**Hand-over after the site visit: standby power for a cold store**

The customer runs cold stores beside housing and needs an enclosed diesel generator set for each. It stands outdoors, waits unattended for weeks and must take the load within 15 s of a mains failure. We expect to build 300 a year.

- **Load:** 500 kVA at a power factor of 0.8, 400/230 V, 50 Hz, in air at 40 °C.
- **Fuel:** ten hours at three-quarter load, with no tank on site.
- **Room:** slab 5.0 x 1.8 m; no higher than 2.8 m as shipped.
- **Lifting:** by crane from above with the tank full, 6 t at most. Each lifting point must bear twice its share.
- **Noise:** 75 dB(A) at 7 m. The nearest house faces one end.
- **Protection:** IP23. A fitter may kneel on the roof, 1 kN.
- **Access:** daily service from both long sides. Doors open at least 150 degrees and stay there. An emergency stop can be reached with everything shut.

**Fixed by others.** The customer's service contract names the engine: a 12.7-litre inline six, 480 kW at 1,500 rpm. Its housing is SAE 1 (bore 511.2 mm, twelve M10 on 530.2 mm). Its flywheel is SAE 14 (recess 466.7 mm, eight M12 on 438.15 mm, 25.4 mm deep). The site's power cables arrive low at one end of the slab, with lugs for two M12 bolts a pole. A 230 V, 10 A mains feed is there for standby needs.

**Money:** works cost under 65,000 euros, of which the engine takes about half.

**The maker** is a sheet-metal and electrical-machine works. Its longest folding press takes 4 m, and it has no presses for body panels.

---

## What the load asks of engine and alternator

500 kVA at 0.8 is 400 kW. I rate the set at 550 kVA: 440 kW and 550,000 / (1.732 x 400) = 794 A. The shaft carries 480,000 W / 157.08 rad/s = 3,056 N m. At full rating the engine gives 440 kW to the load, about 24 kW to alternator losses and an estimated 13 kW to the fan. That is 477 of its 480 kW, so 550 kVA is the ceiling.

Three-quarter load is 330 kW. At an assumed 0.24 L/kWh it burns 79 L/h, so ten hours need 790 L that the pump can reach.

## Five choices that fix the layout

| Choice | Alternative, sized | Why it loses |
|---|---|---|
| Tank is the base frame | Separate frame 200 mm high over a tank: 2,705 mm as shipped | It fits, but the cost aim won't carry a second large weldment |
| Single-bearing alternator on the engine housing | Two bearings and a flexible coupling | One more bracket, and alignment on every set |
| Air leaves upward through a plenum | Outlet in the end wall, about 0.8 m shorter | Fan noise goes straight at the house |
| Air enters on both sides, 16 openings | One side, 8 openings of 380 x 205 mm: 9 m³/s at 14 m/s | Twice the speed, about four times the pressure loss |
| Canopy in three sections on four posts | One hood 4,490 mm long | Longer than the 4 m press |

## A tank that carries the engine

The pan is 4 mm S235, 1,350 mm wide, on two feet of 6 mm S355. Six baffles run across it, one under each leg of the mount stools and two between; a seventh stands under the inner edge of the radiator's pads. They carry the machinery's weight to the pan's sides. The deck closes the tank from above, so it is plug welded through slots to the baffles' lips.

Fillers and breather dip 15 mm under the deck and trap about 5% of air for the fuel to swell into. That leaves about 990 L. The suction pipe ends 21 mm above the floor, which strands 3.09 x 1.34 x 0.021 = 0.087 m³. About 900 L is usable.

## Four mounts that sink alike

With oil and coolant, each front mount carries 400 kg and each rear one 890 kg. One rubber for all would tilt the set, so the size is common and the hardness differs: 1.3 and 2.8 kN/mm. Each sinks about 3 mm (400 x 9.81 / 1,300). The set bounces at about 9 Hz, well under its 25 turns a second.

## Joining an alternator to the given flywheel

A cast-iron adapter fits the SAE 1 bore with 0.1 mm of play. Four spring-steel discs, 1.2 mm each, drive the rotor and let it follow small misalignment. Four poles at 1,500 rpm give 50 Hz. The air gap is 2.5 mm at the middle of a pole. An exciter and rotating diodes feed the field without brushes.

Three 120 mm² cables a pole (2.2 A/mm²) run to an 800 A breaker in a cabinet. Its 40 x 8 mm line bars carry 2.5 A/mm² between their bolt holes. The load bars are 40 x 10 mm, with the two M12 holes that the site's lugs need. Where the power cables pass a wall, it is aluminium or its steel is slit between the holes, so that no steel rings a single core.

## Moving 9 m³/s quietly

About 300 kW must leave as warm air: 9 m³/s x 1.15 kg/m³ x 1.0 kJ/kg K x 29 K. The 16 intakes total 1.25 m², so air enters at 7 m/s past lined louvre blades. The fan pushes it through the radiator into the plenum, past the upright silencer and out through the roof. The roof screen has 12 mm gaps, and the plenum floor has drain holes for rain.

The screen's 2 mm wire can't carry a fitter, so a steel grating lies under it. Its bars, 50 x 3 mm and 46 mm apart, run from side to side and are welded under the roof beside its skirts. A knee rests on two of them: 500 x 1,484 / 4 / 1,250 = 148 MPa, of the 235 at which they yield. The tail pipe's opening cuts four bars. At its edge one whole bar could take the full 1 kN: 1,000 x 570 x 914 / 1,484 / 1,250 = 281 MPa, unless the cross flats share it out. The grating covers 7% of the outlet, where the air leaves at 8.6 m/s with a dynamic pressure of 43 Pa. With a drag coefficient of 2 it costs the fan 0.07 x 2 x 43 = 6 Pa.

The level exhaust pipe is anchored near its elbow. About 1.07 m of it grows 1,070 x 17e-6 x 500 = 9 mm; the bellows before the silencer takes 20.

## Posts that lift, doors that fold back

The posts are 4 mm S235, bolted to the feet with three M16 each, and carry 20 mm S355 lugs. Lifting at the base instead would need a spreader wider than the set, to keep the slings off the canopy. The specified dry mass is 3,900 kg; 830 kg of fuel makes 4,730 kg. At worst the set weighs 5,250 kg with all fluids, and the alternator's weight puts about a fifth more on the rear pair. Twice its share is 2 x 5,250 x 9.81 / 4 x 1.2 = 30,900 N upward at each rear lug; I size all four for 31,000 N.

The rating plate asks for a crane hook at least 3 m above the lugs. The slings' slant then adds 31,000 x 770 / 3,000 = 8.0 kN across the set and at most 14.6 kN along it. Above the eye a strip 34 x 20 mm spans 100 mm: 31,000 x 100 / 4 / 3,853 = 201 MPa upward and 8,000 x 100 / 4 / 2,267 = 88 MPa sideways, together 289 of the 345 MPa at which it yields. A 12 mm lug would see 580 MPa.

Below the lug there is room. Its four M16 take at most 15.4 kN each and the foot's three 12.6 kN, where a hole in the 4 mm post bears about 30 kN. The post's face alone, 285 x 4 mm, carries 27 MPa. The foot's two webs, 100 x 6 mm, see 31,000 x 95 / 20,000 = 147 MPa. Roof rails and spreader hold the posts' heads apart, the spreader at about 30 MPa. A notch at the centre post leaves each rail 340 mm²: 14,600 / 340 = 43 MPa, plus bending that isn't worked out yet.

Doors hinge at their outer edges and swing 172 degrees, where a ball snaps into a rubber cup. A hat-section rib 70 mm deep runs under the middle roof.

## Pieces, and what 300 a year allows

| Family | Material | Process, and what it asks |
|---|---|---|
| Pan, deck, baffles, stools | S235, 3 to 6 mm | Laser cut, bent, welded; 0.5 mm a side where one drops into another |
| Posts; feet and lugs | S235; S355 | Laser cut; posts and feet bent |
| Rails, panels, roofs, doors, bulkhead | Galvanised DX51D, 1.5 to 3 mm | Laser cut, bent, powder coated; reliefs at the folds |
| Guards, cabinet | Mostly DC01, 1.5 to 2 mm | Punched or laser cut, bent |
| Alternator cores | Electrical steel, 0.5 mm | Stamped; 780 stator sheets a set pay for a die |
| Adapter, end bracket | Cast iron | Sand cast, turned; 300 a year don't pay for metal moulds |
| Shaft, hub | C45 | Turned |
| Power bars | Copper ETP | Cut, drilled, tinned; some bent |
| Linings | Foam | Knife cut or routed, glued |

Engine, cooling pack, fan, mounts, batteries, breaker, controller, hinges, latches, bellows, hoses and the outlet's grating are bought. So are the coolant heater and battery charger, which use the site's mains to keep the set ready.

## Building from the deck up

1. Weld the base; fit the mounts.
2. Lower the engine, join the alternator, bolt the discs.
3. Fit cooling, guards, exhaust pipe, batteries and cabinet; lay the power and engine cables.
4. Bolt on posts, lugs, rails and silencer; lay the deck's and cabinet's looms.
5. Add sides, doors, roofs and end panels.

The canopy comes last, so the crane reaches the heavy units freely.

## Check against the brief

| Target | Verdict |
|---|---|
| 500 kVA at 0.8 | Met on rating: 550 kVA |
| Full load at 40 °C | To be tested; the warming of breaker and power bars in the closed cabinet has to be worked out first |
| Load within 15 s | To be tested |
| Ten hours | Met by calculation: 900 / 79 = 11.4 h; consumption to be confirmed |
| 5.0 x 1.8 x 2.8 m | Met: about 4.50 x 1.60 x 2.51 m |
| 6 t fuelled | Met: 4.7 t as specified, 5.3 t at worst |
| Lifting at twice the share | Met by calculation: 31 kN upward a lug covers twice the rear pair's share at 5.3 t, with the hook at least 3 m above the lugs. Open for the roof rails: if bending at the notch proves too high, they need a doubler there |
| 75 dB(A) at 7 m | To be tested |
| IP23 | To be tested |
| 1 kN on the roof | Met by calculation over the air outlet's whole bars, at 148 MPa; open beside the tail pipe, where the flats' share must be worked out or the bars thickened; elsewhere to be tested, with about 80 MPa in the rib at mid-span |
| Service from both long sides | Met for filters and batteries, behind two doors a side; missed for coolant, which is filled through a screwed roof hatch; reach to the engine's dipstick and oil filler to be confirmed. Before release, it must be possible to check and top up the coolant from the slab, through a side door. The expansion tank has to stay above the radiator, whose top is at 1,960 mm, and that is too high to pour into from the slab; a lower filling point with a pump, and a level gauge in sight, have to be worked out |
| Doors 150 degrees, held | Angle met: 172. Holding isn't shown in wind: the cup's 150 N at 250 mm from the hinge gives 38 N m, which a gust of about 8 m/s on the door could overcome. A stronger holder, or one further out, must be sized for the sites' wind |
| Emergency stop outside | Met: 1,650 mm above the slab |
| SAE 1, SAE 14, M12 lugs | Met: spigot 511.1 in 511.2 mm, discs 466.6 in 466.7 mm, two 13.5 mm holes a load bar; the site's cables enter the end wall 490 mm above the slab |
| 230 V, 10 A | Met: heater and charger draw 8 A |
| 65,000 euros | Not costed; the tank base and folded panels serve it |

Two changes due before release are not in the model yet: it still has coolant filled through the roof hatch, and doors held by the 150 N cups.

Trade-offs and open points:

- The pieces may add up to about 4,330 kg dry. With all fluids that is 5.25 t.
- The tank has a single wall. Whether the sites need a second barrier is still to be asked of the customer; if so, the tank needs a second wall or the slab a bund.
- The regulator's field switch has no heat sink and may reach about 130 °C, an estimate to be tested. Before release that must be set against the switch's own limit, and a heat sink added if it is too near.
- With the engine running, the rain flap stands up to 2.67 m.

design.py (build123d, millimetres) builds the pieces and their assembly, and ends with product, the parts list, where each made piece names the folder of its shop programs. Its other words: bodies: what moves as one, the first standing still; joins: how the copies of a body hold; joints: a tree, each at 0 in the pose drawn; stops: copies that meet at the end of a range; couples: gears, screws, belts and cables; order: each copy with the way it comes from, and how far; show: about six seconds of the product at work; yearly: how many are made in a year; spec: the ratings, loads, sizes and flows of such a product; drives: what moves each axis; harnesses: wires and cables with their ends, holds and runs, cut to length. Part 1 of 9:

FILE: design.py
"""Enclosed diesel generator set, 550 kVA, 400 V, 50 Hz.

x runs along the set from the middle between the doors to the discharge end; the controls face -y.
PLACES says where each copy stands, FIXINGS where each screw sits and what it passes through.
"""

import math
from collections import namedtuple
from functools import cache

from build123d import *


# ---------------------------------------------------------------- sizes: canopy
SKIN, RAIL_T, POST_T, FOAM = 1.5, 2, 4, 25  # gauges and lining
BEND_R = {1: 1, 1.2: 3, 1.5: 3, 2: 2, 2.5: 2.5, 3: 3, 4: 4, 5: 5, 6: 7.5, 8: 10}  # inner radius by gauge
LONG_R, DOOR_FOLD_R = 5, 4  # the long folds of rails, centre posts, roof ribs and doors are rounder
RELIEF, CORNER_GAP = 1.5, 0.3  # a relief reaches this far past its bend; the seam at a box's corner
SETBACK, LONG_SETBACK = SKIN + BEND_R[SKIN] + RELIEF, RAIL_T + LONG_R + RELIEF  # from a fold's outer face to the end of its relief
SIDE, FLOOR, ROOF = 760, 100, 2395  # half width, underside, top
NOSE, TAIL = 2375, -2115  # end faces of plenum and intake
EAVE = ROOF - SKIN
WALL_TOP = EAVE - BEND_R[SKIN]
SILL, HEAD, RAIL_LOW = 380, 2275, 150
MID, POST_IN, POST_OUT = 200, 1270, 1555  # edges of the centre post and the lifting posts
POST_X = (POST_IN + POST_OUT) / 2
JAMB, JAMB_W, SILL_LIP, HEAD_LIP = 680, 50, 42, 32  # the plane and the lands on which the doors seal
JAMB_HOLE, JAMB_HOLE_X, JAMB_HOLE_Z = 5, MID + 12, (983, 1427, 1774)  # spare holes
RAIL_END, RAIL_LAP, NOTCH_X, NOTCH_Z = POST_IN - 1, POST_IN + 42, -1065, 205
SECTION_X = POST_OUT + RAIL_T  # plenum and intake start here
RETURN_Y, LIP_Y = 705, 700  # the sides' end returns; the end panels' folded lips between them
END_SPLIT, END_TOP, SEAM = 1187, 2201, 3
END_SCREW_Y, END_SCREW_Z = 730, (478, 816, 1154, 1219, 1533, 1847, 2161, 2232)
LOW_SCREW_Z, TOP_SCREW_Z, SILL_SCREW_X, SILL_SCREW_Z = 135, 2310, POST_IN + 24, (226, 355)
POST_FOOT_BOLT, CENTRE_FOOT_SCREW, CENTRE_HEAD_SCREW = (714, 58), (120, SIDE - 40), (158, TOP_SCREW_Z + 5)
JAMB_SCREW_IN, JAMB_SCREW_Z, END_SILL_SCREW_Z = 24, HEAD - 19, LOW_SCREW_Z - 5
FLOOR_SCREW_X, SKIRT_SCREW_X = (1700, 2017, -1690, -1890), (1584, 1886, 2188, -1665, -1960)
SECTION_SCREW_Y, SECTION_SCREW_Z = 712, (500, 1100, 1700, 2312)
ROOF_SCREW_X, ROOF_SCREW_Y, ROOF_END_SCREW_X, ROOF_END_SCREW_Y = (400, 1200), 722, POST_OUT - 26, (200, 600)
SILL_RETURN, RAIL_RETURN, CENTRE_TONGUE, CENTRE_FOOT, FLOOR_LIP, HEADER_LIP, PANEL_LIP = 45, 62, 65, 58, 58, 48, 28
SKIRT_RUN, SKIRT_RISE = (158, 80), 60  # the end roofs' skirts rise to the caps between these distances from the end
OUTLET_X, OUTLET_Y, OUTLET_R, TAIL_HOLE = (1600, 2336), 715, 40, 190  # the air outlet in the roof
MESH_WIRE, MESH_GAP, MESH_BAYS, MESH_LAP = 2, 12, 4, 18  # its wire screen stops the 12.5 probe of IP2X
GRATING_BAR, GRATING_PITCH, GRATING_SPAN, GRATING_END = (3, 50), 46, (-10, 5), 745  # the grating under the screen bears a fitter; its bars are counted from the tail pipe
RAIN_HOLE, RAIN_HOLE_IN, RAIN_HOLE_Y, RODENT_SLOT, RODENT_PITCH, END_LINING_Z = 12, 60, 600, (12, 110), (14, 116), (-450, 525)
GRIP_Y, GRIP_Z, GRIP_HOLE = 400, (620, 1662), (100, 50)
END_LINING_Y, GRIP_ROOM, GRIP_ROOM_R = LIP_Y - 5, (GRIP_HOLE[0] + 16, GRIP_HOLE[1] + 16), 10  # an end lining's half width, and its cut-outs for the grips
HOT_FOAM = 40  # the lining that faces the silencer is thicker, and covers the grips
CAP, CAP_T, CAP_SCREW = 72, 2.5, 38
LUG_W, LUG_T, LUG_Z, LUG_EYE, LUG_EYE_Z = 280, 20, (2228, 2505), (100, 78), 2432
LUG_BOLT_X, LUG_BOLT_Z = 72, (2268, 2356)
INLET_X, INLET_H, INLET_PITCH, INLET_LOW, INLETS = (-2030, -1650), 205, 252, 231, 8
LOUVRE_Y, BLADE_T, BLADE_RISE, BLADE_TAIL, CHEEK_LIP, MESH_T = 390, 1.2, 290, 20, 25, 1
BLADE_RUN = SIDE - SKIN - LOUVRE_Y - 2
BLADE_SLOPE = math.degrees(math.atan2(BLADE_RISE, BLADE_RUN))
PORTAL_Y, PORTAL_Z, PORTAL_LIP, FRAME_Y = 620, 2090, 35, SIDE - 8
BULKHEAD_X, BULKHEAD_Y, BULKHEAD_GAP = 1420, 667, 8
BULKHEAD_T = 3  # it carries the silencer
SPREADER_H, SPREADER_LIP = 60, 40
STRUT_Y, POST_CAP_Z = BULKHEAD_Y + RAIL_T, (HEAD + 17, EAVE)  # where the portals' heads end; the tops of the two plates in a post's head
RAIL_END_T, RAIL_END_Y, RAIL_BOLT = 10, JAMB + 10, (715, 2325)  # the plate by which a roof rail butts on a post
ROOF_Y, STRIP_LAP = SIDE - 0.5, 40  # the roof's edge; a cover strip's lap to each side of its joint
RIB_W, RIB_H, RIB_LIP, RIB_X, RIB_FOAM = 100, 70, 20, (3 - POST_OUT, BULKHEAD_X - 3), 20  # the hat section under the roof
RIB_CLEAT = 120, 35, 40  # width, reach and drop of the seats under its ends
RIB_LINING_X = RIB_X[0] + RIB_CLEAT[1], RIB_X[1] - RIB_CLEAT[1]
ROOF_LINING_AT, POST_LINING, NUT_ROOM = (-45, 370), (266, 1840), 30
HATCH_AT, HATCH, HATCH_HOLE, HATCH_SCREW = (1320, 400), 190, 130, 82  # coolant filling hatch
HATCH_GASKET_T, HATCH_GAP, KERB_T = 3, 2, 4  # closed-cell foam, squeezed by a third on a raised kerb
ENTRY_Z, ENTRY_HOLE, ENTRY_T = 490, (400, 220), 3  # cable entry in the intake's end wall, level with the way over the deck

# ---------------------------------------------------------------- sizes: doors and fittings
DOOR_X, DOOR_Z, DOOR_H, DOOR_DEEP, DOOR_R = (MID + 8, POST_IN - 5), 1327, 1882, 73, 60
DOOR_EDGE, STILE_IN = 20, 24  # the upright edges are shallow; stiles further in carry the seal
STILE_FOOT, STILE_TAIL = 18, 10  # a stile's ends are rolled round the corners and run on to meet the door's flanges
SEAL_R, SEAL_W, SEAL_GRIP, SEAL_SQUEEZE = 40, 20, 5, 3  # the bulb stands 10 high, so it is squeezed by 30%
POST_STUD, DOOR_STUD = (POST_IN, JAMB + 22, 2165), (DOOR_X[1] - STILE_IN, SIDE - 30, 2196)  # for the earth straps
HINGE_X, HINGE_OFF, HINGE_DZ = POST_IN - 2.5, 12, 619
HINGE_LEAF, HINGE_H, HINGE_T, KNUCKLE, HINGE_SCREW = 55, 65, 8, 20, (38, 18)
DOOR_SWING, HOLDER_ARM, STUD_H = 172, 250, 32
LATCH_X, LATCH_W, LATCH_BOWL, LATCH_SCREW = 312, 135, 104, 51
CAM_T, CAM_L, CAM_W, CAM_RAMP = 5, 72, 36, (26, 20)  # the ramp's length and angle
CAM_NIP = 0.5  # the cam stands this far proud of its square, so that its screw clamps it
LATCH_REACH = SIDE - JAMB + RAIL_T
WINDOW_AT, WINDOW, WINDOW_HOLE, PANE_T, GASKET_T = (-793, 1792), (365, 260), (315, 210), 4, 2
STOP_Z, STOP_BEZEL, STOP_POCKET = 1658, (120, 150), (84, 96, 37)
FILL_Z, FILL_BEZEL, FILL_POCKET = 953, (175, 220), (135, 166, 115)
FILL_Y, FILL_STUB_Y, FILL_D, POCKET_FLANGE = -700, -600, 50, 26
PLATE, PLATE_T, PLATE_Z = (155, 104), 0.8, (532, 642)  # rating plates

# ---------------------------------------------------------------- sizes: base and tank
FOOT_T, TOE, ANCHOR_Y, ANCHOR_X = 6, 800, 782, 92
EAR_Y, EAR_TOP, EAR_BOLT_Z = 745, 340, 300  # a foot's inner web runs on up the tank's sides
SHIM_T, SHIM = 2, (60, 76)  # a post has this much play in its foot, which is then packed
BASE_END, FIT_UP = POST_OUT + SHIM_T + FOOT_T, 0.5  # the gap at each side of a folded piece that drops into another
TANK_T, TANK_Y, TANK_X, STEP_X, STEP_Z = 4, 675, (-1550, 1550), 1025, 270
DECK = SILL
BAFFLE_T, CLEAT_T, STRAP_T = 3, 3, 5  # baffles, small brackets, battery strap
STOOL_T, MOUNT_D, MOUNT_H, MOUNT_PLATE, ENGINE_FOOT_H = 6, 150, 55, 4, 45
# With oil and coolant a front mount carries 400 kg and a rear one 890. In rubber of 45 and 60 Shore A, 1.3 and 2.8 kN/mm, all four sink 3, and 6 at their rated loads.
WASHER_BORE, WASHER_D, WASHER_T = 17, 50, 3  # ISO 7093, M16
FRONT_MOUNT, FRONT_STOOL_W, FRONT_STOOL_Y = (545, 345, 710), 192, (270, 425)
REAR_MOUNT, REAR_STOOL_W, REAR_STOOL_Y = (-1120, 310, 475), 154, (225, 400)
STOOL_LEG_X = [x + s * (wide - STOOL_T) / 2 for x, wide in ((REAR_MOUNT[0], REAR_STOOL_W), (FRONT_MOUNT[0], FRONT_STOOL_W)) for s in (-1, 1)]
BAFFLE_X = sorted([-560, -80, *(x - BAFFLE_T / 2 for x in STOOL_LEG_X)])  # one under each leg of the stools, and two between
STEP_BAFFLE_X = POST_IN - (FOOT_T + BAFFLE_T) / 2  # on the front foot's web, under the radiator's pads
BAFFLE_LIP, BAFFLE_CLIP, BAFFLE_VENT = 40, 15, 25
PLUG_SLOT, PLUG_IN, PLUG_Y = (8, 50), 14, range(-525, 526, 150)  # the deck is welded to the baffles' lips through these, and ground flush
BAFFLE_WAY_D, STEP_WAY_D, BAFFLE_WAY_Y, BAFFLE_DRAIN_D, BAFFLE_DRAIN_Y = 130, 70, (-540, -110, 110, 540), 80, (-450, 0, 450)
NECK_AT, NECK_D, NECK_H = (-880, 530), 65, 115
ULLAGE, BLEED_D = 15, 2  # breather and fillers dip this far under the deck: filling stops at 990 L and leaves 5% of air for the fuel to swell
NECK_WALL, NECK_IN, NECK_THREAD, NECK_PITCH, STUB_L = 4, TANK_T + ULLAGE, 22, 2, 90
SPIGOT_TUBE, SPIGOT_BEAD, FILL_HOSE_LAP, FILL_CLIP_IN = 55, (52.4, 3.5, 6), 42, 20  # a hose spigot's stock; its bead: across, lead-in, length; how far hose and clip go on
BOSSES = {"Deck boss": (25, 20, 8, 1.25), "Earth boss": (32, 25, 12, 1.75), "Pipe boss": (35, 12, 20, 1.5), "Tank boss": (50, 15, 30, 1.5)}  # across, high, thread, pitch
EARTH_AT = (-1400, -400), (-700, -330)  # for the cabinet's bond and the alternator's
SUCTION_AT, FUEL_D, FUEL_HOSE_D = (349, 495), 12, 21
RETURN_AT, VENT_AT, SENDER_AT, DRAIN_AT = (0, 560), (-1400, 560), (250, -520), (900, -560)
VENT_RISE = 600  # the breather stands above the outer filler
BATTERY, BATTERY_AT, POST_OFFSET = (513, 223, 200), (-103, 346), (228, 62)
POST_D, SLEEVE_AT = (19.5, 17.9), (48, 0, 36)  # + and -; where the cable leaves a post's clamp
SEPARATOR_AT, SEPARATOR_Z, SEPARATOR_PORT_Z = (561, 497), 705, 725
BRACKET_T, BRACKET_BOLT_Z, PAD = 8, 775, (274, 60)
ANCHOR_SLOT, TOE_H, TANK_PORT, PIPE_PORT = (40, 18), 15, 32, 20
STOOL_WEB_Y, STOOL_WEB_H, STOOL_WINDOW = 392, 250, (110, 120)
BRACKET_W, BRACKET_Z, BRACKET_BOLT_X = 96, (-40, 82), 32
PAD_BOLT_X, COCK_MARGIN = 80, 25
STRAP, STRAP_LIP, STRAP_BOLT_Y, STRAP_BRIDGE, STRAP_FORK = (330, 304), 32, 128, 96, 162  # the hold-down lies on the lids' rims, round their vent covers
BATTERY_PLAY, BATTERY_PAD_T, PAD_SQUEEZE = 3, 4, 0.2  # round each case; the hold-down's rubber pad
PILLAR_H, PILLAR_TAP = 170, 25  # the pillars end under the lids, so that the two bolts draw the hold-down onto its pad, with 8 more to take up
ISOLATOR, ISOLATOR_NECK, ISOLATOR_AT, ISOLATOR_EAR = (64, 40, 36), 16, (-125, 70), 30  # across, deep, between its studs; its place on the hold-down's ear
BATTERY_STOP = 28, 95, 20  # its cheeks: length, height, chamfer
HEATER_AT, HEATER_D, HEATER_Z, HEATER_HOSE_D = (2 * FRONT_MOUNT[0] - SEPARATOR_AT[0], -SEPARATOR_AT[1]), 100, (500, 740), 16
HEATER_IN_Z, HEATER_PORT, NIPPLE_X, NIPPLE_L = 525, (-170, 1080), 860, 36
COCK_X, COCK_Y, COCK_Z, COCK_BORE = (370, 975), -570, 450, 12  # drain cocks for oil and coolant
SUMP_DRAIN, RADIATOR_DRAIN = (COCK_X[0], -215, 530), (1372, -420, COCK_Z)  # the ends of their spigots

# ---------------------------------------------------------------- sizes: engine, cooling, exhaust
CRANK_Z, SAE_X = 915, -620
SAE_BORE, SAE_CIRCLE = 511.2, 530.2  # SAE 1 housing
DISC_D, DISC_CIRCLE, DISC_IN, DISC_T, DISCS = 466.7, 438.15, 25.4, 1.2, 4  # SAE 14 flywheel
BLOCK_X, CYLINDER_X, CYLINDER_PITCH = (-410, 685), 531, 170
BELT_X, PULLEY_D, DYNAMO_AT, DYNAMO_PULLEY_D = (718, 746), 200, (330, 1085), 70
STARTER_STUD, SOLENOID_STUD, BLOCK_STUD, CHARGE_STUD = (-425, 365, 835), (-250, 335, 928), (-60, 255, 830), (535, 355, 1060)
FUSE_ARM, FUSE_BAR_T, FUSE_NUT_H, FUSE_CUBE = 60, 2.5, 8, (22, 20)  # the control feed's fuse hangs on the starter's stud
STARTER_STUD_L, STUD_M10_L = 28, 16  # the starter's takes the fuse holder, two lugs and their nut
LOOM_Y, LOOM_RAILS = 250, (((400, 180), 945), ((-280, -380), 1309))  # the leads are tied to these
REAR_RAIL_X, REAR_RAIL_Y, REAR_RAIL_Z = (-390, -470), (-70, 10), 1450  # and to this one behind the head
FAN_Z, FAN_X, FAN_D = 1220, 950, 965
CLEANER_X, CLEANER_Z, CLEANER_D, SHELF_Z = -656, 1525, 330, 1345
RADIATOR_X, RADIATOR_Y, RADIATOR_TOP, PAD_T, PAD_Y = (1270, 1540), 625, 1960, 20, 540
RADIATOR_TOE = 1155, 455  # where the channels of its feet end, and their top
SHROUD_X, SHROUD_Y, SHROUD_Z, SHROUD_LAP = 965, 590, (605, 1776), 25
GUARD_X, GUARD_SPLIT, BELT_GUARD_X, GUARD_SCREW_X = (846, 1012), 1372, 660, 987
GUARD_HEEL, GUARD_KNEE = 865, (765, 770)
GUARD_TONGUE = 70, 12  # half width and drop of the part of the guard's floor that passes under the crank's damper
SHROUD_BOLT_Y, SHROUD_BOLT_Z, SHROUD_BOLT_PITCH, FAN_TIP_GAP = SHROUD_Y + 19, 675, 258, 15
SHROUD_LUG_AT, SHROUD_LUG, SHROUD_LUG_EYE = (1097, SHROUD_Y - 30), (62, 40, 45), (27, 14)
GUARD_SCREW_Z, GUARD_FLOOR_SCREW_Y, GUARD_TAB_SCREW, BELT_SCREW_DZ, BELT_SCREW_IN = (730, 1193, 1656), (-380, 380), (742, 795), 148, 17
GUARD_LIP, BELT_GUARD_LIP, GUARD_TAB_H = 25, 29, 38
GUARD_EDGE_X, COVER_LIP_Y, FLOOR_RELIEF_Y = BLOCK_X[1] + 10, 180, (-240, 140)  # the belt covers turn a lip down before the block, and the floor is cut round it
CRADLE_H, CRADLE_FOOT, CRADLE_WINDOW, CRADLE_BOLT_OUT, CRADLE_BOLT_Z = 340, 60, 170, 35, (-145, 145)
HUMP_CLAMP, SLEEVE_CLAMP, WATER_CLAMP, CLEANER_BOLT_X = 54, 33, 30, 112  # from the middle of each hose, and of the air cleaner
SCREEN_SCREWS = (40, 389), (380, 389), (579, 30)
SCREEN_Z, SCREEN_H = 1080, 572
SIDE_MESH, SCREEN_MESH = (12, 14), (10, 12)  # hole and pitch; ISO 13857 asks 80 to what moves behind a hole of 12, and 25 behind one of 10
FAN_MESH_X, BELT_MESH_X, UPPER_MESH_Z, LOWER_MESH_Z, BELT_MESH_RISE = (874, 956), (683, 835), (1398, 1753), (786, 1346), 18
GUARD_SLIT_X, GUARD_SLIT, GUARD_SLIT_Z = 856, 2, ((712, 996), (1010, 1358))  # between the fan's field and the belt's
SCREEN_MESH_Y, SCREEN_BLANK = 246, (424, 122)  # a belt screen's holes begin here, and keep clear of the charging alternator
# The belt screens' inner edges, (distance from the crank's plane, height), keep 7 to 10 from the block, the coolant pump, the charging alternator and the intake elbow.
PUMP_EDGE = (236, 775), (236, 797), (225, 797), (225, 935), (196, 978), (365, 978), (410, 1023), (410, 1137), (365, 1182), (180, 1182), (180, 1362)
DYNAMO_EDGE = ((236, 775), (236, 797), (195, 797), (186, 892), (168, 942), (155, 981), (374, 981), (374, 1013), (413, 1058), (413, 1112), (374, 1157), (374, 1189),
               (238, 1189), (238, 1357), (320, 1357), (320, 1362))
# The belt covers' aft edges outside their lips, (x, distance from the crank's plane): beside the block, and round the intake elbow.
BLOCK_EDGE = ((BELT_GUARD_X, COVER_LIP_Y),)
ELBOW_EDGE = (GUARD_EDGE_X, COVER_LIP_Y), (GUARD_EDGE_X, 220), (712, 245), (712, 275), (GUARD_EDGE_X, 298), (BELT_GUARD_X, 298)
BEAD_WIRE, BEAD_IN, BEAD_ARC = 2, 6, 359  # a ring of wire near each pipe's end keeps its hose on
CHARGE_D, CHARGE_X, CHARGE_Z, CHARGE_Y, CHARGE_JOINT = 100, 708, 1888, (260, -440), 1135
TIE_X, TIE_R, TIE_LUG_T = (1040, 1222), 70, 10  # a bolt across each hump hose keeps the boost, 2 kN, from pushing the pipe out
STRETCH = 0.4  # a hose's bore is this much under its spigot
RISER_JOINT, JOINT_GAP = 1547, 8  # hoses over the engine's upright stubs; half the gap under a hose
WATER_D, TOP_PIPE_AT, TOP_JOINT = 60, (770, 100), 1335
LOW_PIPE_AT, LOW_PIPE_Z, LOW_JOINT, PUMP_JOINT = (700, -260), 470, 1195, 665
EXHAUST_D, EXHAUST_WALL, EXHAUST_X, EXHAUST_Y, EXHAUST_Z, ELBOW_R, LAGGING = 130, 2, 365, -270, 2156, 165, 9
TURBINE_Z, CUFF_Z, CUFF_L, LAPS = 1612, 1778, 120, (6, 10, 24)  # turns of tape on riser, elbow and pipe
RISER_Z, BELLOWS_D, BELLOWS_FOLDS, BELLOWS_PACKS = 1905, 140, 7, (36, 186)  # the upper pack of folds lies under the lagging's cuff; the two take the engine's rocking
# An arm from the bulkhead anchors the level pipe near its elbow, and the pipe grows through the guide at the arm's root.
ANCHOR_LUG_X, ANCHOR_LUG_T, ANCHOR_RING, GUIDE_T, GUIDE_PLAY, GUIDE_EDGE = 590, 6, 142, 8, 1, 15
ARM_AT, ARM_W, ARM_WALL, ARM_R, ARM_PLATE, ARM_BOLT_DZ = (-128, 34), 60, 3, 6, (72, 120), 46  # from the pipe's axis
PIPE_END, V_FLANGE, V_FLANGE_T, V_FLANGE_L, V_GASKET_T, V_BAND_T = 1660, 158, (4, 7), 24, 1.5, 1.5  # the V-band joint at the silencer; a flange's thickness at rim and neck
INLET_START = PIPE_END + V_GASKET_T + V_FLANGE_L
PIPES = {  # across, wall, bend radius, and the legs from the corner: upright, level
    "Charge pipe": (CHARGE_D, 4, 160, RISER_JOINT + JOINT_GAP - CHARGE_Z, CHARGE_JOINT - JOINT_GAP - CHARGE_X),
    "Top water pipe": (WATER_D, 2.5, 120, RISER_JOINT + JOINT_GAP - CHARGE_Z, TOP_JOINT - JOINT_GAP - TOP_PIPE_AT[0]),
    "Bottom water pipe": (WATER_D, 2.5, 90, PUMP_JOINT - JOINT_GAP - LOW_PIPE_Z, LOW_JOINT - JOINT_GAP - LOW_PIPE_AT[0]),
    "Exhaust elbow": (EXHAUST_D, EXHAUST_WALL, ELBOW_R, -ELBOW_R, ELBOW_R),
}
NIPPLE_HOLE, NIPPLE_BAR = 16.2, 18  # the heater's branch on the bottom pipe: a cone to take the hose, and a barb
NIPPLE_PROFILE = [(HEATER_HOSE_D - 1, NIPPLE_L), (HEATER_HOSE_D + 1, NIPPLE_L - 5), (HEATER_HOSE_D, NIPPLE_L - 7), (HEATER_HOSE_D, -4)]
SILENCER_X, SILENCER_D, SILENCER_Z, STUB_D, STUB_T = 1965, 440, (-926, 174), 140, 4.5  # it hangs upright, out of the air's way; heights from its inlet
V_PILOT = STUB_D - 2 * STUB_T - 0.4, 6  # it centres the gasket and the silencer's flange
SILENCER_BAFFLE_Z, SILENCER_END_IN, WEEP_D, STUB_HOLE = (-260, -600), 6, 5, STUB_D + 0.3
JOINT_X, JOINT_D, JOINT_FOLDS, FOLD_PITCH = 1450, 156, 12, 12  # the axial bellows takes the level pipe's 9 of growth
PASS_D, PASS_T, TAIL_D, TAIL_T = 220, 4, 170, 4  # 1.4 m3/s of gas loses about 7.5 kPa from the turbine to the open air
TAIL_OFFSET, TAIL_TOP, CRADLE_Y, CRADLE_T, FLAP_SWING, FLAP_ARM = 115, 2455, 150, 5, 75, 114
SILENCER_END_T, SILENCER_BAFFLE_T, PASS_OFFSET, PASS_L, INLET_L, TAIL_L = 3, 2, -98, 180, 215, 1000
TAIL_AT = SILENCER_X + TAIL_OFFSET, EXHAUST_Y

# ---------------------------------------------------------------- sizes: the engine's castings and fittings
SUMP_Z, SUMP_FLANGE, SKIRT_Z, CHEST_Y, CHEST_Z = 500, (648, 662), (762, 785), 195, (1150, 1350)
FLANK = [(785, 186, 230), (890, 176, 236), (940, 158, 226), (995, 140, 214), (1100, 136, 212), (1152, 166, 206)]  # height; half width between the cylinders, and over them
CAM_COVERS, CAM_COVER_Z, CAM_BULGES = ((290, 625), (-385, -130)), (1156, 1300), ((438, 618), (-345, -190))
HEAD_Y, HEAD_TOP, ROCKER_Y, ROCKER_Z, ROCKER_W, ROCKER_R = (-150, 172), 1478, (-137, 153), (1524, 1593), 158, (52, 22)
MANIFOLD_X, MANIFOLD_Y, MANIFOLD_Z, PORT_FLANGE_Y = (-375, 640), 305, (1372, 1440), 200
FRONT_PADS = [((560, 692), (1336, 1356)), ((560, 676), (1309, 1329)), ((556, 688), (1166, 1200))]  # for accessories, in x and z
FOOT_BOLTS, FOOT_FACE = [(x, z) for x in (452, 620) for z in (808, 922)], 240
GEAR_CASE_X, GEAR_CASE_BOLTS = (-470, -410), [(262, 1195), (234, 1232), (205, 1268), (170, 1305), (274, 950), (236, 740)]
PTO_X, PTO_Y, PTO_Z = (-512, -432), (120, 296), (1000, 1180)  # the blanked power take-off
REAR_PAD_X, REAR_PAD_Y, REAR_PAD_Z = (-598, -476), 268, (684, 792)  # the flywheel housing's unused mounting face
STARTER_AT, SOLENOID_AT, FEED_PUMP_AT = (300, 860), (288, 928), (255, 1045)
SENSORS, SENSOR_Y, SENSOR_PLUG_Z = (392, 322), 230, (1165, 1205)
DYNAMO_D, DYNAMO_X, DYNAMO_CORE, DYNAMO_EARS = 146, (545, 712), (616, 638), (628, 662)
CLIP_ANGLES, CLIP_Y, CLIP_WIRE = (0, 120, 240), (228, 296), 3  # the air cleaner's cover
CLEANER_BANDS, CLEANER_FOOT_T, DUCT_BORE, DUCT_D = (-35, 115), 6, 120, 132
VENT_PIPE_AT, FUEL_PIPE_Y, FUEL_PIPE_Z, BREATHER_AT, BREATHER_D = (205, 1505), 232, (1294, 1314, 1337), (95, 1582), 48
PUMP_UNION, CASE_UNION, ELBOW_Z = (-335, 265, 1100), (-415, 288, 1302), 1414  # the ends of the feed pump's hose; the intake elbow's axis
FUEL_UNION_X, FUEL_UNION_Y, FUEL_UNION_Z = (60, 120), 290, 875  # return and feed
OIL_FILTER_AT, FUEL_FILTER_AT, FILTER_D, FILTER_L = (330, -275, 1160), (-60, 290, 1190), 108, 220
CONTROL_UNIT_X, CONTROL_UNIT_Z, CONTROL_UNIT_FACE = (20, 255), (1155, 1278), 240
TURBINE_FLANGE, TURBINE_CIRCLE, TURBINE_FLANGE_T, BELLOWS_FLANGE_T = 215, 185, 14, 12
SHIELD_X, SHIELD_Y, SHIELD_Z, SHIELD_T = (-420, 668), -390, (1340, 1781), 2
COMPRESSOR_INLET_X = -520  # its steel pipe keeps the rubber elbow away from the exhaust manifold
FAN_BOLT_CIRCLE, FAN_WEB_T = 120, 6

# ---------------------------------------------------------------- sizes: plain linings and strips, as their spans in x, y and z
STRIP_T, STRIP_W = 3, 32
SLABS = {
    "Centre post lining": ((8 - MID, MID - 8), (RAIL_T, RAIL_T + FOAM), (70, HEAD - SILL - 10)),
    "Roof lining": ((-1455, 1455), (-298, 298), (-FOAM, 0)),
    "Rail lining": ((-525, 525), (0, FOAM), (-50, 50)),
    "Intake roof lining": ((-265, 265), (-380, 380), (-FOAM, 0)),
    "Plenum lining": ((-380, 380), (-FOAM / 2, FOAM / 2), (-1055, 1055)),
    "Blade lining": ((-182, 182), (0, 410), (-FOAM, 0)),
    "Bulkhead seal": ((-STRIP_T, 0), (-STRIP_W / 2, STRIP_W / 2), (30, RADIATOR_TOP - STEP_Z)),
    "Bulkhead top seal": ((-STRIP_T, 0), (-RADIATOR_Y - STRIP_W, RADIATOR_Y + STRIP_W), (0, STRIP_W)),
}

# ---------------------------------------------------------------- sizes: alternator, along its axis from the housing's face
ADAPTER_D, ADAPTER_L, RING_T, SPIGOT_L, SPIGOT_PLAY = 716, 180, 20, 5, 0.1
ADAPTER_BORES, ADAPTER_RIB_R, ADAPTER_RIB_W, CAST_R, DRAFT = (484, 610), (312, 351), 32, 5, 2
BARREL_D, BARREL_T, BARREL_END, FRAME_CIRCLE, BRACKET_CIRCLE, BRACKET_SPIGOT = 640, 10, 960, 682, 594, 560
BARREL_BORE, BARREL_SPIGOT, WELD_PLAY = 624, 637, 0.2  # as bored and turned after welding
LEAD_WAY, LEAD_WAY_HALF = (745, 865), 36  # the barrel's opening under the terminal box, and its angle to each side
# Stator: 20 turns a phase at two-thirds pitch, and 63 mWb a pole, give 231 V at 50 Hz, with 0.8 T in the gap and 1.55 T in the yoke.
# Field: 794 A at a power factor of 0.8 asks 9500 ampere-turns a pole, 190 turns at 50 A; the four coils take 120 V when hot.
# Exciter: 320 turns a pole at 2.7 A drive 1.5 mWb; its rotor's 54 turns a phase give 54 V at 150 Hz, and 41 A to the rectifier.
STATOR_AMPS, FIELD_AMPS, EXCITER_AMPS, REGULATOR_AMPS = 794, 50, 41, 2.7
CORE, STATOR_BORE, AIR_GAP, SLOTS, SLOT_DEEP, OVERHANG = (325, 715), 400, 2.5, 48, 36.5, 95
TOOTH_W, SLOT_MOUTH, TOOTH_TIP, END_TURN_R, COIL_NECK = 13, 4, (1, 2.5, 4.5), (205, 260), 6  # semi-closed slots; from the bore to a tip's lip, its shoulder and the wedge's back
# Air: 0.042 m2 past the core, 0.12 in the inlet and 0.09 in the outlet pass 1 m3/s at about 840 Pa, which the shrouded fan makes; 24 kW warm it by 22 K.
AIR_DUCT, LAND_PITCH, LAND_W, KEY_LAND_W = 19, 30, 22, 44  # ducts behind the core, between twelve lands
SHOE_R, SKEW = 189.5, 360 / SLOTS  # the gap widens by half toward the shoes' tips, and the stator is skewed by one slot, for a sine wave
POLE_W, SHOE_W, COIL_R, COIL_T, CORE_SEAT = 130, 216, (100, 160), 32, 120
DAMPER_D, DAMPER_R, DAMPER_ANGLES, DAMPER_T, WEDGE_L, WEDGE_WALL = 10, 183, (-21, -7, 7, 21), 3, 60, 6
HUB_SEAT, HUB_END, HUB_CIRCLE, FAN_SEAT, FAN_CIRCLE = 100, 80, 170, 116, 146
HUB_D, HUB_FLANGE, HUB_NECK, ROTOR_FAN_D, ROTOR_FAN_T, FAN_PLATE, FAN_BOSS, BALANCE_CIRCLE = 220, 45, 176, 604, 10, 8, 180, 520
FAN_BLADE_R, FAN_BLADE_H, FAN_EYE, FAN_SHROUD_T = (155, 298), 75, 380, 3  # the shroud on the blades runs in the adapter's bore with a gap of 3
DISC_BACK = DISCS * DISC_T - DISC_IN
EXCITER, EXCITER_D, EXCITER_BORE, EXCITER_GAP, EXCITER_SEAT, EXCITER_CIRCLE = (870, 920), 445, 300, 1, 90, 420
EXCITER_POLES, EXCITER_POLE_W, EXCITER_MOUTH, EXCITER_COIL_R, EXCITER_TURNS = 12, 30, 22, (157, 188), (306, 390)
POLE_COIL_GAP, POLE_COIL_END = 14, 30  # the air way between two of its coils, and their overhang
EXCITER_SLOTS, EXCITER_SLOT_W, EXCITER_SLOT_R, ARMATURE_TURNS, EXCITER_OVERHANG = 36, 9, (126, 144), (228, 286), 24
ARMATURE_MOUTH, ARMATURE_TIP = 3, (1.5, 3)  # semi-closed slots; from the rim to a tip's lip and its shoulder
ARMATURE_VENTS, ARMATURE_VENT_D, ARMATURE_VENT_CIRCLE = 6, 40, 165
RECTIFIER, RECTIFIER_SEAT, RECTIFIER_D, DIODE_CIRCLE, FIELD_POST_R = (785, 810), 100, 250, 180, 115
BEARING_AT, BEARING, BRACKET_END = 965, (70, 150, 35), 1012  # bearing 6314
CIRCLIP, CIRCLIP_GROOVE = (2.5, 6.6, 8.1), (67, 2.65)  # DIN 471, 70: thickness, width, lug; its groove
CREEP_CORD, CREEP_GROOVE, CREEP_AT = 3, (155, 4), 982  # the O-ring that keeps the outer ring from creeping
BRACKET_PARTING, BRACKET_RIM, BRACKET_HUB, BRACKET_EYE, SPOKE_W, PILLAR_R, PILLAR_W = 968, (520, 548), 195, 120, 38, (198, 232), 20
DISC_PILOT, PILOT_PLAY = 95, 0.03  # the shaft's nose centres the rotor in the discs
SHAFT_START, SHAFT_END = -DISC_IN - 3, BEARING_AT + BEARING[2] + 8
SHRINK = 0.1  # interference of the shrunk seats
SHAFT_STEPS = [  # each diameter, with its interference, and where it ends
    (DISC_PILOT - PILOT_PLAY, DISC_BACK + 4), (HUB_SEAT + SHRINK, HUB_END), (FAN_SEAT, CORE[0] - 30), (135, CORE[0]), (CORE_SEAT + SHRINK, CORE[1] + 5), (112, RECTIFIER[0]),
    (RECTIFIER_SEAT + SHRINK, EXCITER[0]), (EXCITER_SEAT + SHRINK, EXCITER[1] + 5), (82, BEARING_AT), (BEARING[0] + 0.01, SHAFT_END)]
Key = namedtuple("Key", "seat at wide high long in_shaft in_hub")
KEYS = {  # DIN 6885 A
    "Hub key": Key(HUB_SEAT, 33, 28, 16, 80, 10, 6.4), "Core key": Key(CORE_SEAT, sum(CORE) / 2, 32, 18, 280, 11, 7.4), "Exciter key": Key(EXCITER_SEAT, sum(EXCITER) / 2, 25, 14, 40, 9, 5.4)}
SADDLE_AT, SADDLE_T, SOLE, SOLE_T, SOLE_Y = (345, 635), 20, (215, 815), 15, (200, 350)
FRAME_KEY, FRAME_KEY_AT = (25, 16, 60), (30, 640)  # takes the stator's torque, 18 kN m in a short circuit; its angle from the top, and its place
WEB_T, WEB_L, WEB_LEAN, EYE_T = 12, 560, 30, 8  # the foot's web stands square to the barrel
EYE_FACE, EYE_TOP, EYE_W, EYE_D, EYE_AT = 280, 263, 160, 60, 210
EYE_ALONG, SADDLE_TOP, SADDLE_SHOULDER, SOLE_HOLE, SOLE_HOLE_IN = 336, (300, -95), -130, 28, 55
STAR_BOSS_X, FRAME_BOSS_AT = -1270, (-932, -322)  # earth bosses on the barrel and on its sole plate
COVER_CIRCLE, COVER_FIELD, COVER_SLOT, COVER_PITCH, COVER_ROWS = 480, (100, 258), 11, 14, 17  # the air inlet's slots
LEDGE, LEAD_SLOT, FIELD_WAY_D, BOARD_BOLT, TERMINAL_BOLT = (62, 40), (78, 24), 24, (143, 255), (13, -37)
LEDGE_LAND, LEDGE_EAR = 45, 46  # between its two ears a ledge is cut back to this reach, 21 from the live washers under the board
NEUTRAL_FOOT, BOND_BOLT_OFF, BOND_NUT_ROOM, BOND_WAY_X = 88, 70, 22, -1370  # the star point's bond lies on the neutral bar's foot, and its bolt clamps copper only
BAND_T, BAND_HALF, BAND_ANGLE, RIDGE_FLAT = 1, ADAPTER_L / 2 - 2, 89.5, 0.2  # each half of the outlet screen
BAND_LOUVRE, BAND_LOUVRES = (54, 11, 5), [(2 + 2.8 * k, s) for k in range(10) for s in (-37, 37)]  # length, width, height; angle and place of each
BAND_SLOT, BAND_SLOTS = (46, 9), [(-19 - 4.2 * row, 22 * (k - 3 + row % 2 / 2)) for row in range(15) for k in range(7 - row % 2)]
BAND_SCREWS = [(a, s) for a in (-85, 85) for s in (-79, 79)]
SOLE_DROP = CRANK_Z - REAR_MOUNT[2] - MOUNT_H
BOX, BOX_Y, BOX_LOW, BOX_SEAM, BOX_TOP, BOX_T = (565, 955), 325, 115, 600, 805, 2
BOX_LIP, BOX_SCREW_X, BOX_SCREW_Y, BOX_SCREW_Z = 32, (SAE_X - BOX[0] - 18, SAE_X - BOX[1] + 18), 220, (1090, 1260, 1430)
BOARD_Z, BOARD_T, BOARD, LEDGE_T = 1480, 15, (316, 560), 4  # terminal board
TERMINAL_W, TERMINAL_FOOT, TERMINAL_OFF, PALM_T = 50, 50, 10, 4  # a bar's face lies this far beside its cables; a cable lug's thickness
PALM_W, LUG_BARREL, LUG_DROOP = 28, (26, 52), 15  # tubular lug for 120 mm2: its barrel's span from the hole; its slope on the stator's leads
LEAD_X, LEAD_OFF, FIELD_WAY = (-1372, -1396, -1420), 28, (-1495, 130)  # where the leads rise through the board
REGULATOR, REGULATOR_T, REGULATOR_R, REGULATOR_HOLES, STANDOFF_H = (140, 100), 1.6, 3, (62, 42), 15
FUSE_PEG, FUSE_PEG_D = (-38.75, 32), 2.7  # of the regulator's fuse holder
OUT_GLAND_Y, OUT_GLAND_Z, TERMINAL_X = (70, 0, -70, -140), (1562, 1618, 1674), -1275

# ---------------------------------------------------------------- sizes: cabinet
CABINET_X, CABINET_Y, CABINET_Z, CABINET_T = (-1250, -560), (-640, -420), (400, 2128), 1.5
FRONT_Y, BACK_Y = CABINET_Y[0] - RAIL_T, CABINET_Y[1] - CABINET_T  # the front's outer face, the back's inner one
CABINET_LAP, FIELD_GLAND = 22, (-470, 460)
CABLE_WAY, CABLE_WAY_AT = (320, 170), (-532, 615)  # the site's cables come in level through the aft wall, and bend up to the load bars in a room 435 high
PARTITION_Z, GROMMET_AT, GROMMET = 1600, ((-1190, -455), (-628, -455)), (16, 25, 29, 3)  # over the live bars; bore, hole, rim and its height
PANEL_X, PANEL_Z, PANEL_DEEP = (-1185, -625), (1640, 2090), 20  # opening of the control door
COVER_X, COVER_Z = (-1165, -645), (520, 1580)  # opening of the breaker cover
STAND, STAND_BOLT_IN, CABINET_FLOOR_T = (50, 200), 26, 4
STAND_X = CABINET_X[0] + STAND_BOLT_IN, CABINET_X[1] - STAND_BOLT_IN
LOCK_X, LOCK_Z, LOCK_REACH, CONTROL_SWING = -1125, 1865, PANEL_DEEP + RAIL_T, 165
BUFFER_D, BUFFER_H, BUFFER_Z = 20, 24, 1985  # on the control door; it meets the centre post
BREAKER_AT, BREAKER, POLE_PITCH, PAD_H, PAD_DZ = (-950, -490, 1190), (280, 327, 147), 70, 50, 143
POLE_X = [BREAKER_AT[0] + (1.5 - k) * POLE_PITCH for k in range(4)]
BAR_Y, BAR_W, LINE_BAR_T, LOAD_BAR_T, LOAD_BAR_END = BREAKER_AT[1] - PAD_H, 40, 8, 10, 840
LOAD_BAR_L, BAR_END, BAR_HOLE, GLAND_HOLE = BREAKER_AT[2] - PAD_DZ + 18 - LOAD_BAR_END, (20, 60), 13.5, 32.3  # bar end 40; gland hole M32
IN_GLAND_Z, IN_GLAND_DX, GLAND_SLIT, FLAG_Y = (1440, 1496, 1552), 18, 2, -582
CONTROL_GLAND, MOUNTING_X, MOUNTING_SCREWS, EARTH_RAIL_Z, EARTH_RAIL_SCREW = (-600, 2080), -905, (235, (1668, 2020)), 2083, 200
MOUNTING_Z, MOUNTING_RISE, RAIL_Z, RAIL_L, CHARGER_AT = (1650, 2048), 15, 1945, 400, (-1010, 1730)
MOUNTING_Y = BACK_Y - MOUNTING_RISE - RAIL_T
TRUNK_Z, TRUNK_TIES = (1850, 2034), (-1080, -770, -705)  # the looms run under and over the rail, and are tied through slots
MODULE, MODULE_H, TERMINALS_H, TERMINALS_DEEP, ROW_START = 18, 85, 60, 48, -1050
ROW = [("End stop", 8), ("Sensing breaker", 4 * MODULE), ("Battery breaker", 2 * MODULE), ("Mains breaker", 2 * MODULE), ("Mains terminals", 2 * MODULE),
       ("Terminal row", 66), ("End stop", 8)]  # on the rail, with their widths
EARTH_BAR_T, EARTH_BAR_Y, EARTH_BAR_Z, EARTH_BAR_L = 5, (-445, -545), 900, 135
TIE_BAR, TIE_BAR_FOOT, DECK_RUN_Y = (1040, 20, 21), 50, -470  # length, width and height of the bars that cables are tied to
BAR_TIES, TIE_PITCH = 8, 125
TIE_MOUNT_H, CONTROLLER_DEEP = 6, 42
STAND_BOLT_Y, EARTH_BOLTS = 80, (20, 55)
PANEL_HINGE_DZ, PANEL_STUD, PANEL_STOP_H, CONTROLLER_HOLE, CONTROLLER_SCREW, CHARGER_SCREW = 150, (-745, 1675), 200, (220, 160), (121, 70), (80, 50)
BREAKER_SCREW, BREAKER_PLATE_SCREW, COVER_SCREW_OUT, COVER_SCREW_Z = (150, 100), (185, (940, 1320)), 15, (600, 1050, 1500)
DECK_BAR_X, POST_BAR_AT, BACK_BAR_AT, BACK_BAR_L = 75, (-712, 1020), (GROMMET_AT[1][0], 1075), 950  # the tie bars' middles
WALL_MOUNT, LEAF_MOUNT, BOARD_MOUNT, BACK_MOUNTS = (-605, 1975), (-675, 1775), (-1495, 190), (GROMMET_AT[0][0], (1100, 1420, 1740))  # the tie mounts
INSULATOR_Z, CT_Z, TOGGLE_SWING = 945, 980, 30


# ---------------------------------------------------------------- features
# An outline is a list of corners (u, v) or (u, v, radius) across an axis: X: y, z; Y: x, z; Z: x, y.
ADD, CUT, KEEP = Mode.ADD, Mode.SUBTRACT, Mode.INTERSECT
FORE, AFT, NEAR, FAR, UP, DOWN = (1, 0, 0), (-1, 0, 0), (0, -1, 0), (0, 1, 0), (0, 0, 1), (0, 0, -1)
O = (0, 0)


def pm(half, middle=0):
    return middle - half, middle + half


def polar(r, degrees):
    return r * math.cos(math.radians(degrees)), r * math.sin(math.radians(degrees))


def bolt_circle(d, count, start=0):
    return [polar(d / 2, start + k * 360 / count) for k in range(count)]


def rect(us, vs, r=0):
    return [(us[0], vs[0], r), (us[1], vs[0], r), (us[1], vs[1], r), (us[0], vs[1], r)]


def around(centre, size, r=0):
    return rect(pm(size[0] / 2, centre[0]), pm(size[1] / 2, centre[1]), r)


def disc(centre, d):
    return [(*centre, d / 2)]


def regular(centre, flats, sides=6, start=0):
    return [(centre[0] + u, centre[1] + v) for u, v in bolt_circle(flats / math.cos(math.pi / sides), sides, start)]


def swung(corners, degrees):
    c, s = polar(1, degrees)
    return [(u * c - v * s, u * s + v * c, *r) for u, v, *r in corners]


def perforation(us, vs, mesh, keep=lambda u, v: True):
    """The square holes of a guard, in staggered columns within a field."""
    hole, pitch = mesh
    half = hole // 2
    columns = range(round(us[0]) + half, round(us[1]) - half + 1, pitch)
    centres = [(u, v) for k, u in enumerate(columns) for v in range(round(vs[1]) - half - k % 2 * pitch // 2, round(vs[0]) + half - 1, -pitch)]
    return [around(at, (hole, hole)) for at in centres if keep(*at)]


def spot(axis, u, v, w):
    return Vector({"X": (w, u, v), "Y": (u, w, v), "Z": (u, v, w)}[axis])


def rounded_line(points, radii, closed):
    """Straight lines through points, with an arc at each corner that has a radius."""
    turns = []
    for k, (p, r) in enumerate(zip(points, radii)):
        if r:
            back, on = (points[k - 1] - p).normalized(), (points[(k + 1) % len(points)] - p).normalized()
            half = math.acos(back.dot(on)) / 2
            turns.append((p + back * (r / math.tan(half)), p + (back + on).normalized() * (r / math.sin(half) - r), p + on * (r / math.tan(half))))
        else:
            turns.append((p,))
    edges = []
    for k, turn in enumerate(turns):
        if len(turn) == 3:
            edges.append(Edge.make_three_point_arc(*turn))
        following = turns[(k + 1) % len(turns)][0]
        if (closed or k + 1 < len(turns)) and (following - turn[-1]).length > 1e-5:
            edges.append(Edge.make_line(turn[-1], following))
    return Wire(edges)


def outline(axis, corners, w):
    if len(corners) == 1:
        return Wire.make_circle(corners[0][2], Plane(spot(axis, *corners[0][:2], w), z_dir=spot(axis, 0, 0, 1)))
    points, radii = [spot(axis, *c[:2], w) for c in corners], [c[2] if len(c) > 2 else 0 for c in corners]
    return rounded_line(points, radii, True) if any(radii) else Wire.make_polygon(points)


def prism(axis, corners, span, mode=ADD, holes=()):
    """Extrudes an outline, with its holes, over a span of the axis."""
    sketch = Face(outline(axis, corners, span[0]), [outline(axis, h, span[0]) for h in holes])
    add(extrude(sketch, span[1] - span[0], spot(axis, 0, 0, 1), clean=False, mode=Mode.PRIVATE), mode=mode)


def prisms(axis, outlines, span, mode=ADD):
    add([Solid.extrude(Face(outline(axis, c, span[0])), spot(axis, 0, 0, span[1] - span[0])) for c in outlines], mode=mode)


def block(xs, ys, zs, mode=ADD):
    prism("Z", rect(xs, ys), zs, mode)


def rod(axis, centre, d, span, mode=ADD, bore=0):
    prism(axis, disc(centre, d), span, mode, [disc(centre, bore)] if bore else [])


def turned(axis, centre, profile, mode=ADD):
    """Revolves a profile of (diameter, place along the axis) or (diameter, place, corner radius)."""
    points = [spot(axis, centre[0] + c[0] / 2, centre[1], c[1]) for c in profile]
    sketch = Face(rounded_line(points, [c[2] if len(c) > 2 else 0 for c in profile], True))
    add(revolve(sketch, Axis(spot(axis, *centre, 0), spot(axis, 0, 0, 1)), clean=False, mode=Mode.PRIVATE), mode=mode)


def lofted(axis, sections, mode=ADD):
    add(Solid.make_loft([outline(axis, corners, w) for w, corners in sections], ruled=True), mode=mode)


def folded(axis, path, t, span, radius=None):
    """Sheet bent along a path on one of its faces: the metal lies inside the first bend, or outside it if t is negative."""
    points = [Vector(p) for p in path]
    ways = [(b - a).normalized() for a, b in zip(points, points[1:])]
    left = t if ways[0].cross(ways[1]).Z > 0 else -t
    normals = [Vector(-w.Y, w.X) for w in ways]
    inner, face, back = radius or BEND_R[abs(t)], [], []
    for k, p in enumerate(points):
        a, b = normals[max(k - 1, 0)], normals[min(k, len(ways) - 1)]
        q, turn = p + (a + b) * (left / (1 + a.dot(b))), a.cross(b).Z * left
        radii = (0, 0) if abs(turn) < 1e-9 else (inner + abs(t), inner) if turn > 0 else (inner, inner + abs(t))
        face.append((p.X, p.Y, radii[0]))
        back.append((q.X, q.Y, radii[1]))
    prism(axis, face + back[::-1], span)

def box_corners(axis, us, vs, t, span):
    """Carries the four walls round a room on past their bends, until they meet for the corner welds."""
    reach = BEND_R[t] + RELIEF
    prisms(axis, [ear for u, s in zip(us, (1, -1)) for v, q in zip(vs, (1, -1)) for ear in (
        rect((u - s * t, u), (v + q * CORNER_GAP, v + q * reach)), rect((u + s * CORNER_GAP, u + s * reach), (v - q * t, v)))], span)


def pipe(path, d, radius, bore=0, mode=ADD):
    """Sweeps a circle or ring along straights and bends."""
    points = [Vector(p) for p in path]
    start = Plane(points[0], z_dir=points[1] - points[0])
    sketch = Face(Wire.make_circle(d / 2, start), [Wire.make_circle(bore / 2, start)] if bore else [])
    add(Solid.sweep(sketch, rounded_line(points, [0, *[radius] * (len(path) - 2), 0], False)), mode=mode)


def mirrored(piece, plane):
    with BuildPart() as part:
        add(piece)
        mirror(about=plane, mode=Mode.REPLACE)
    return part.part


def own(name, frame=Location()):
    """Takes features that are sized in the set's frame, or a module's, to the piece's own origin."""
    return Locations(PLACES[name][0].inverse() * frame)


def drill(name, part, blind=False):
    """Cuts the clearance holes, nut seats and tapped holes that FIXINGS asks of this piece. A blind hole is drilled three pitches past its thread."""
    room = part.part.bounding_box(optimal=False)
    for key, fixing in FIXINGS.items():
        d = SCREWS[fixing.screw][1]
        if name in fixing.through:
            bore, deep = FLOAT_HOLE if key in FLOATING else CLEARANCE[d], fixing.grip
        elif name in fixing.into:
            bore, deep = (CLINCH[d][0], fixing.grip) if fixing.nut else (d, fixing.grip + fixing.tapped)
        else:
            continue
        near = [at for at in (PLACES[name][0].inverse() * s for s in fixing.seats)
                if all(low - deep <= v <= high + deep for low, v, high in zip(room.min, at.position, room.max))]
        if near:
            extrude([at * Face(Wire.make_circle(bore / 2)) for at in near], -deep, mode=CUT)
        if near and blind and bore == d:
            extrude([at * Face(Wire.make_circle(TAP_DRILL[d] / 2)) for at in near], -deep - 3 * PITCH[d], mode=CUT)


# ---------------------------------------------------------------- where the copies stand
def facing(way, point, across=None):
    """A place whose z points that way."""
    return Plane(point, x_dir=across or (FORE if abs(way[0]) < 0.5 else FAR), z_dir=way).location


def seats(way, points):
    return [facing(way, p) for p in points]


def both_sides(*places):
    return [*places, *(HALF_TURN * at for at in places)]


def along_alternator(*distances):
    return [ALTERNATOR * Pos(0, 0, s) for s in distances]


def alternator_seats(way, s, points):
    return [ALTERNATOR * facing(way, (u, v, s)) for u, v in points]


HALF_TURN = Rot(0, 0, 180)
BOTH_WAYS, SIGNS = (Rot(0, 0, 0), HALF_TURN), (-1, 1)
ALTERNATOR = facing(AFT, (SAE_X, 0, CRANK_Z), NEAR)  # z along the shaft, y up
# The four doorways, as turns of the near front one: near front, far front, far rear, near rear (with the window).
DOORWAYS = [Pos(0, 0, DOOR_Z) * turn * Pos(0, 0, -DOOR_Z) for turn in (Rot(0, 0, 0), Rot(180, 0, 0), HALF_TURN, Rot(0, 180, 0))]
DOOR = Pos(HINGE_X, -SIDE - HINGE_OFF, DOOR_Z)
DOORS = [way * DOOR for way in DOORWAYS]
LATCHES = [way * facing(NEAR, (LATCH_X, -SIDE, DOOR_Z)) for way in DOORWAYS]
PANEL_DOOR = Pos(PANEL_X[1] - 1.5, FRONT_Y - HINGE_OFF, LOCK_Z)
HINGES = [door * Pos(0, 0, dz) for door in DOORS for dz in pm(HINGE_DZ)] + [PANEL_DOOR * Pos(0, 0, dz) for dz in pm(PANEL_HINGE_DZ)]
LOCK = facing(NEAR, (LOCK_X, FRONT_Y, LOCK_Z))
SWUNG = polar(1, CONTROL_SWING)
BUFFER_ARM = round((SIDE + PANEL_DOOR.position.Y + BUFFER_D / 2 + (HINGE_OFF + BUFFER_D / 2 - BUFFER_H) * SWUNG[0]) / SWUNG[1], 1)
STUD_OPEN = (DOOR * Rot(0, 0, DOOR_SWING) * Pos(-HOLDER_ARM, HINGE_OFF - STUD_H + 8, 0)).position  # the holder's ball, door wide open
STOP = facing(NEAR, (0, -SIDE + RAIL_T + STOP_POCKET[2], STOP_Z - 8))
NEAR_FACE = facing(NEAR, (0, -SIDE, 0))
# A cap lies over its own origin with its flanges down; its inside is toward -x, +y.
TOP_CAPS = [Pos(x, q * (SIDE + SKIN), ROOF) * Rot(0, 0, a) for x, q, a in ((NOSE, -1, 0), (NOSE, 1, 90), (TAIL, 1, 180), (TAIL, -1, 270))]
LOW_CAPS = [Pos(x, q * SIDE, FLOOR - CAP_T) * Rot(0, 0, a) * Rot(180, 0, 0) for x, q, a in ((NOSE, -1, 270), (NOSE, 1, 0), (TAIL, 1, 90), (TAIL, -1, 180))]
ENDS = [Pos(NOSE, 0, 0), Pos(TAIL, 0, 0) * HALF_TURN]
BANKS = [Pos(sum(INLET_X) / 2, 0, 0) * turn * Pos(0, -SIDE + SKIN, 0) for turn in BOTH_WAYS]
BLADES = [bank * Pos(0, 0, INLET_LOW + k * INLET_PITCH) for bank in BANKS for k in range(INLETS)]
INLET_W, CHEEK_Z = INLET_X[1] - INLET_X[0], (165, 2385)
MOUNTS = [Pos(x, q * y, z) for x, y, z in (FRONT_MOUNT, REAR_MOUNT) for q in (1, -1)]
MOUNT_PARTS = ["Mount base", "Mount rubber", "Mount top"], ["Rear mount base", "Rear mount rubber", "Rear mount top"]
STOOL_FACES = [Pos(FRONT_MOUNT[0], 0, FRONT_MOUNT[2]) * turn * Pos(0, FRONT_STOOL_Y[1], 0) for turn in BOTH_WAYS]
COCKS = [facing(NEAR, (x, COCK_Y, COCK_Z)) for x in COCK_X]
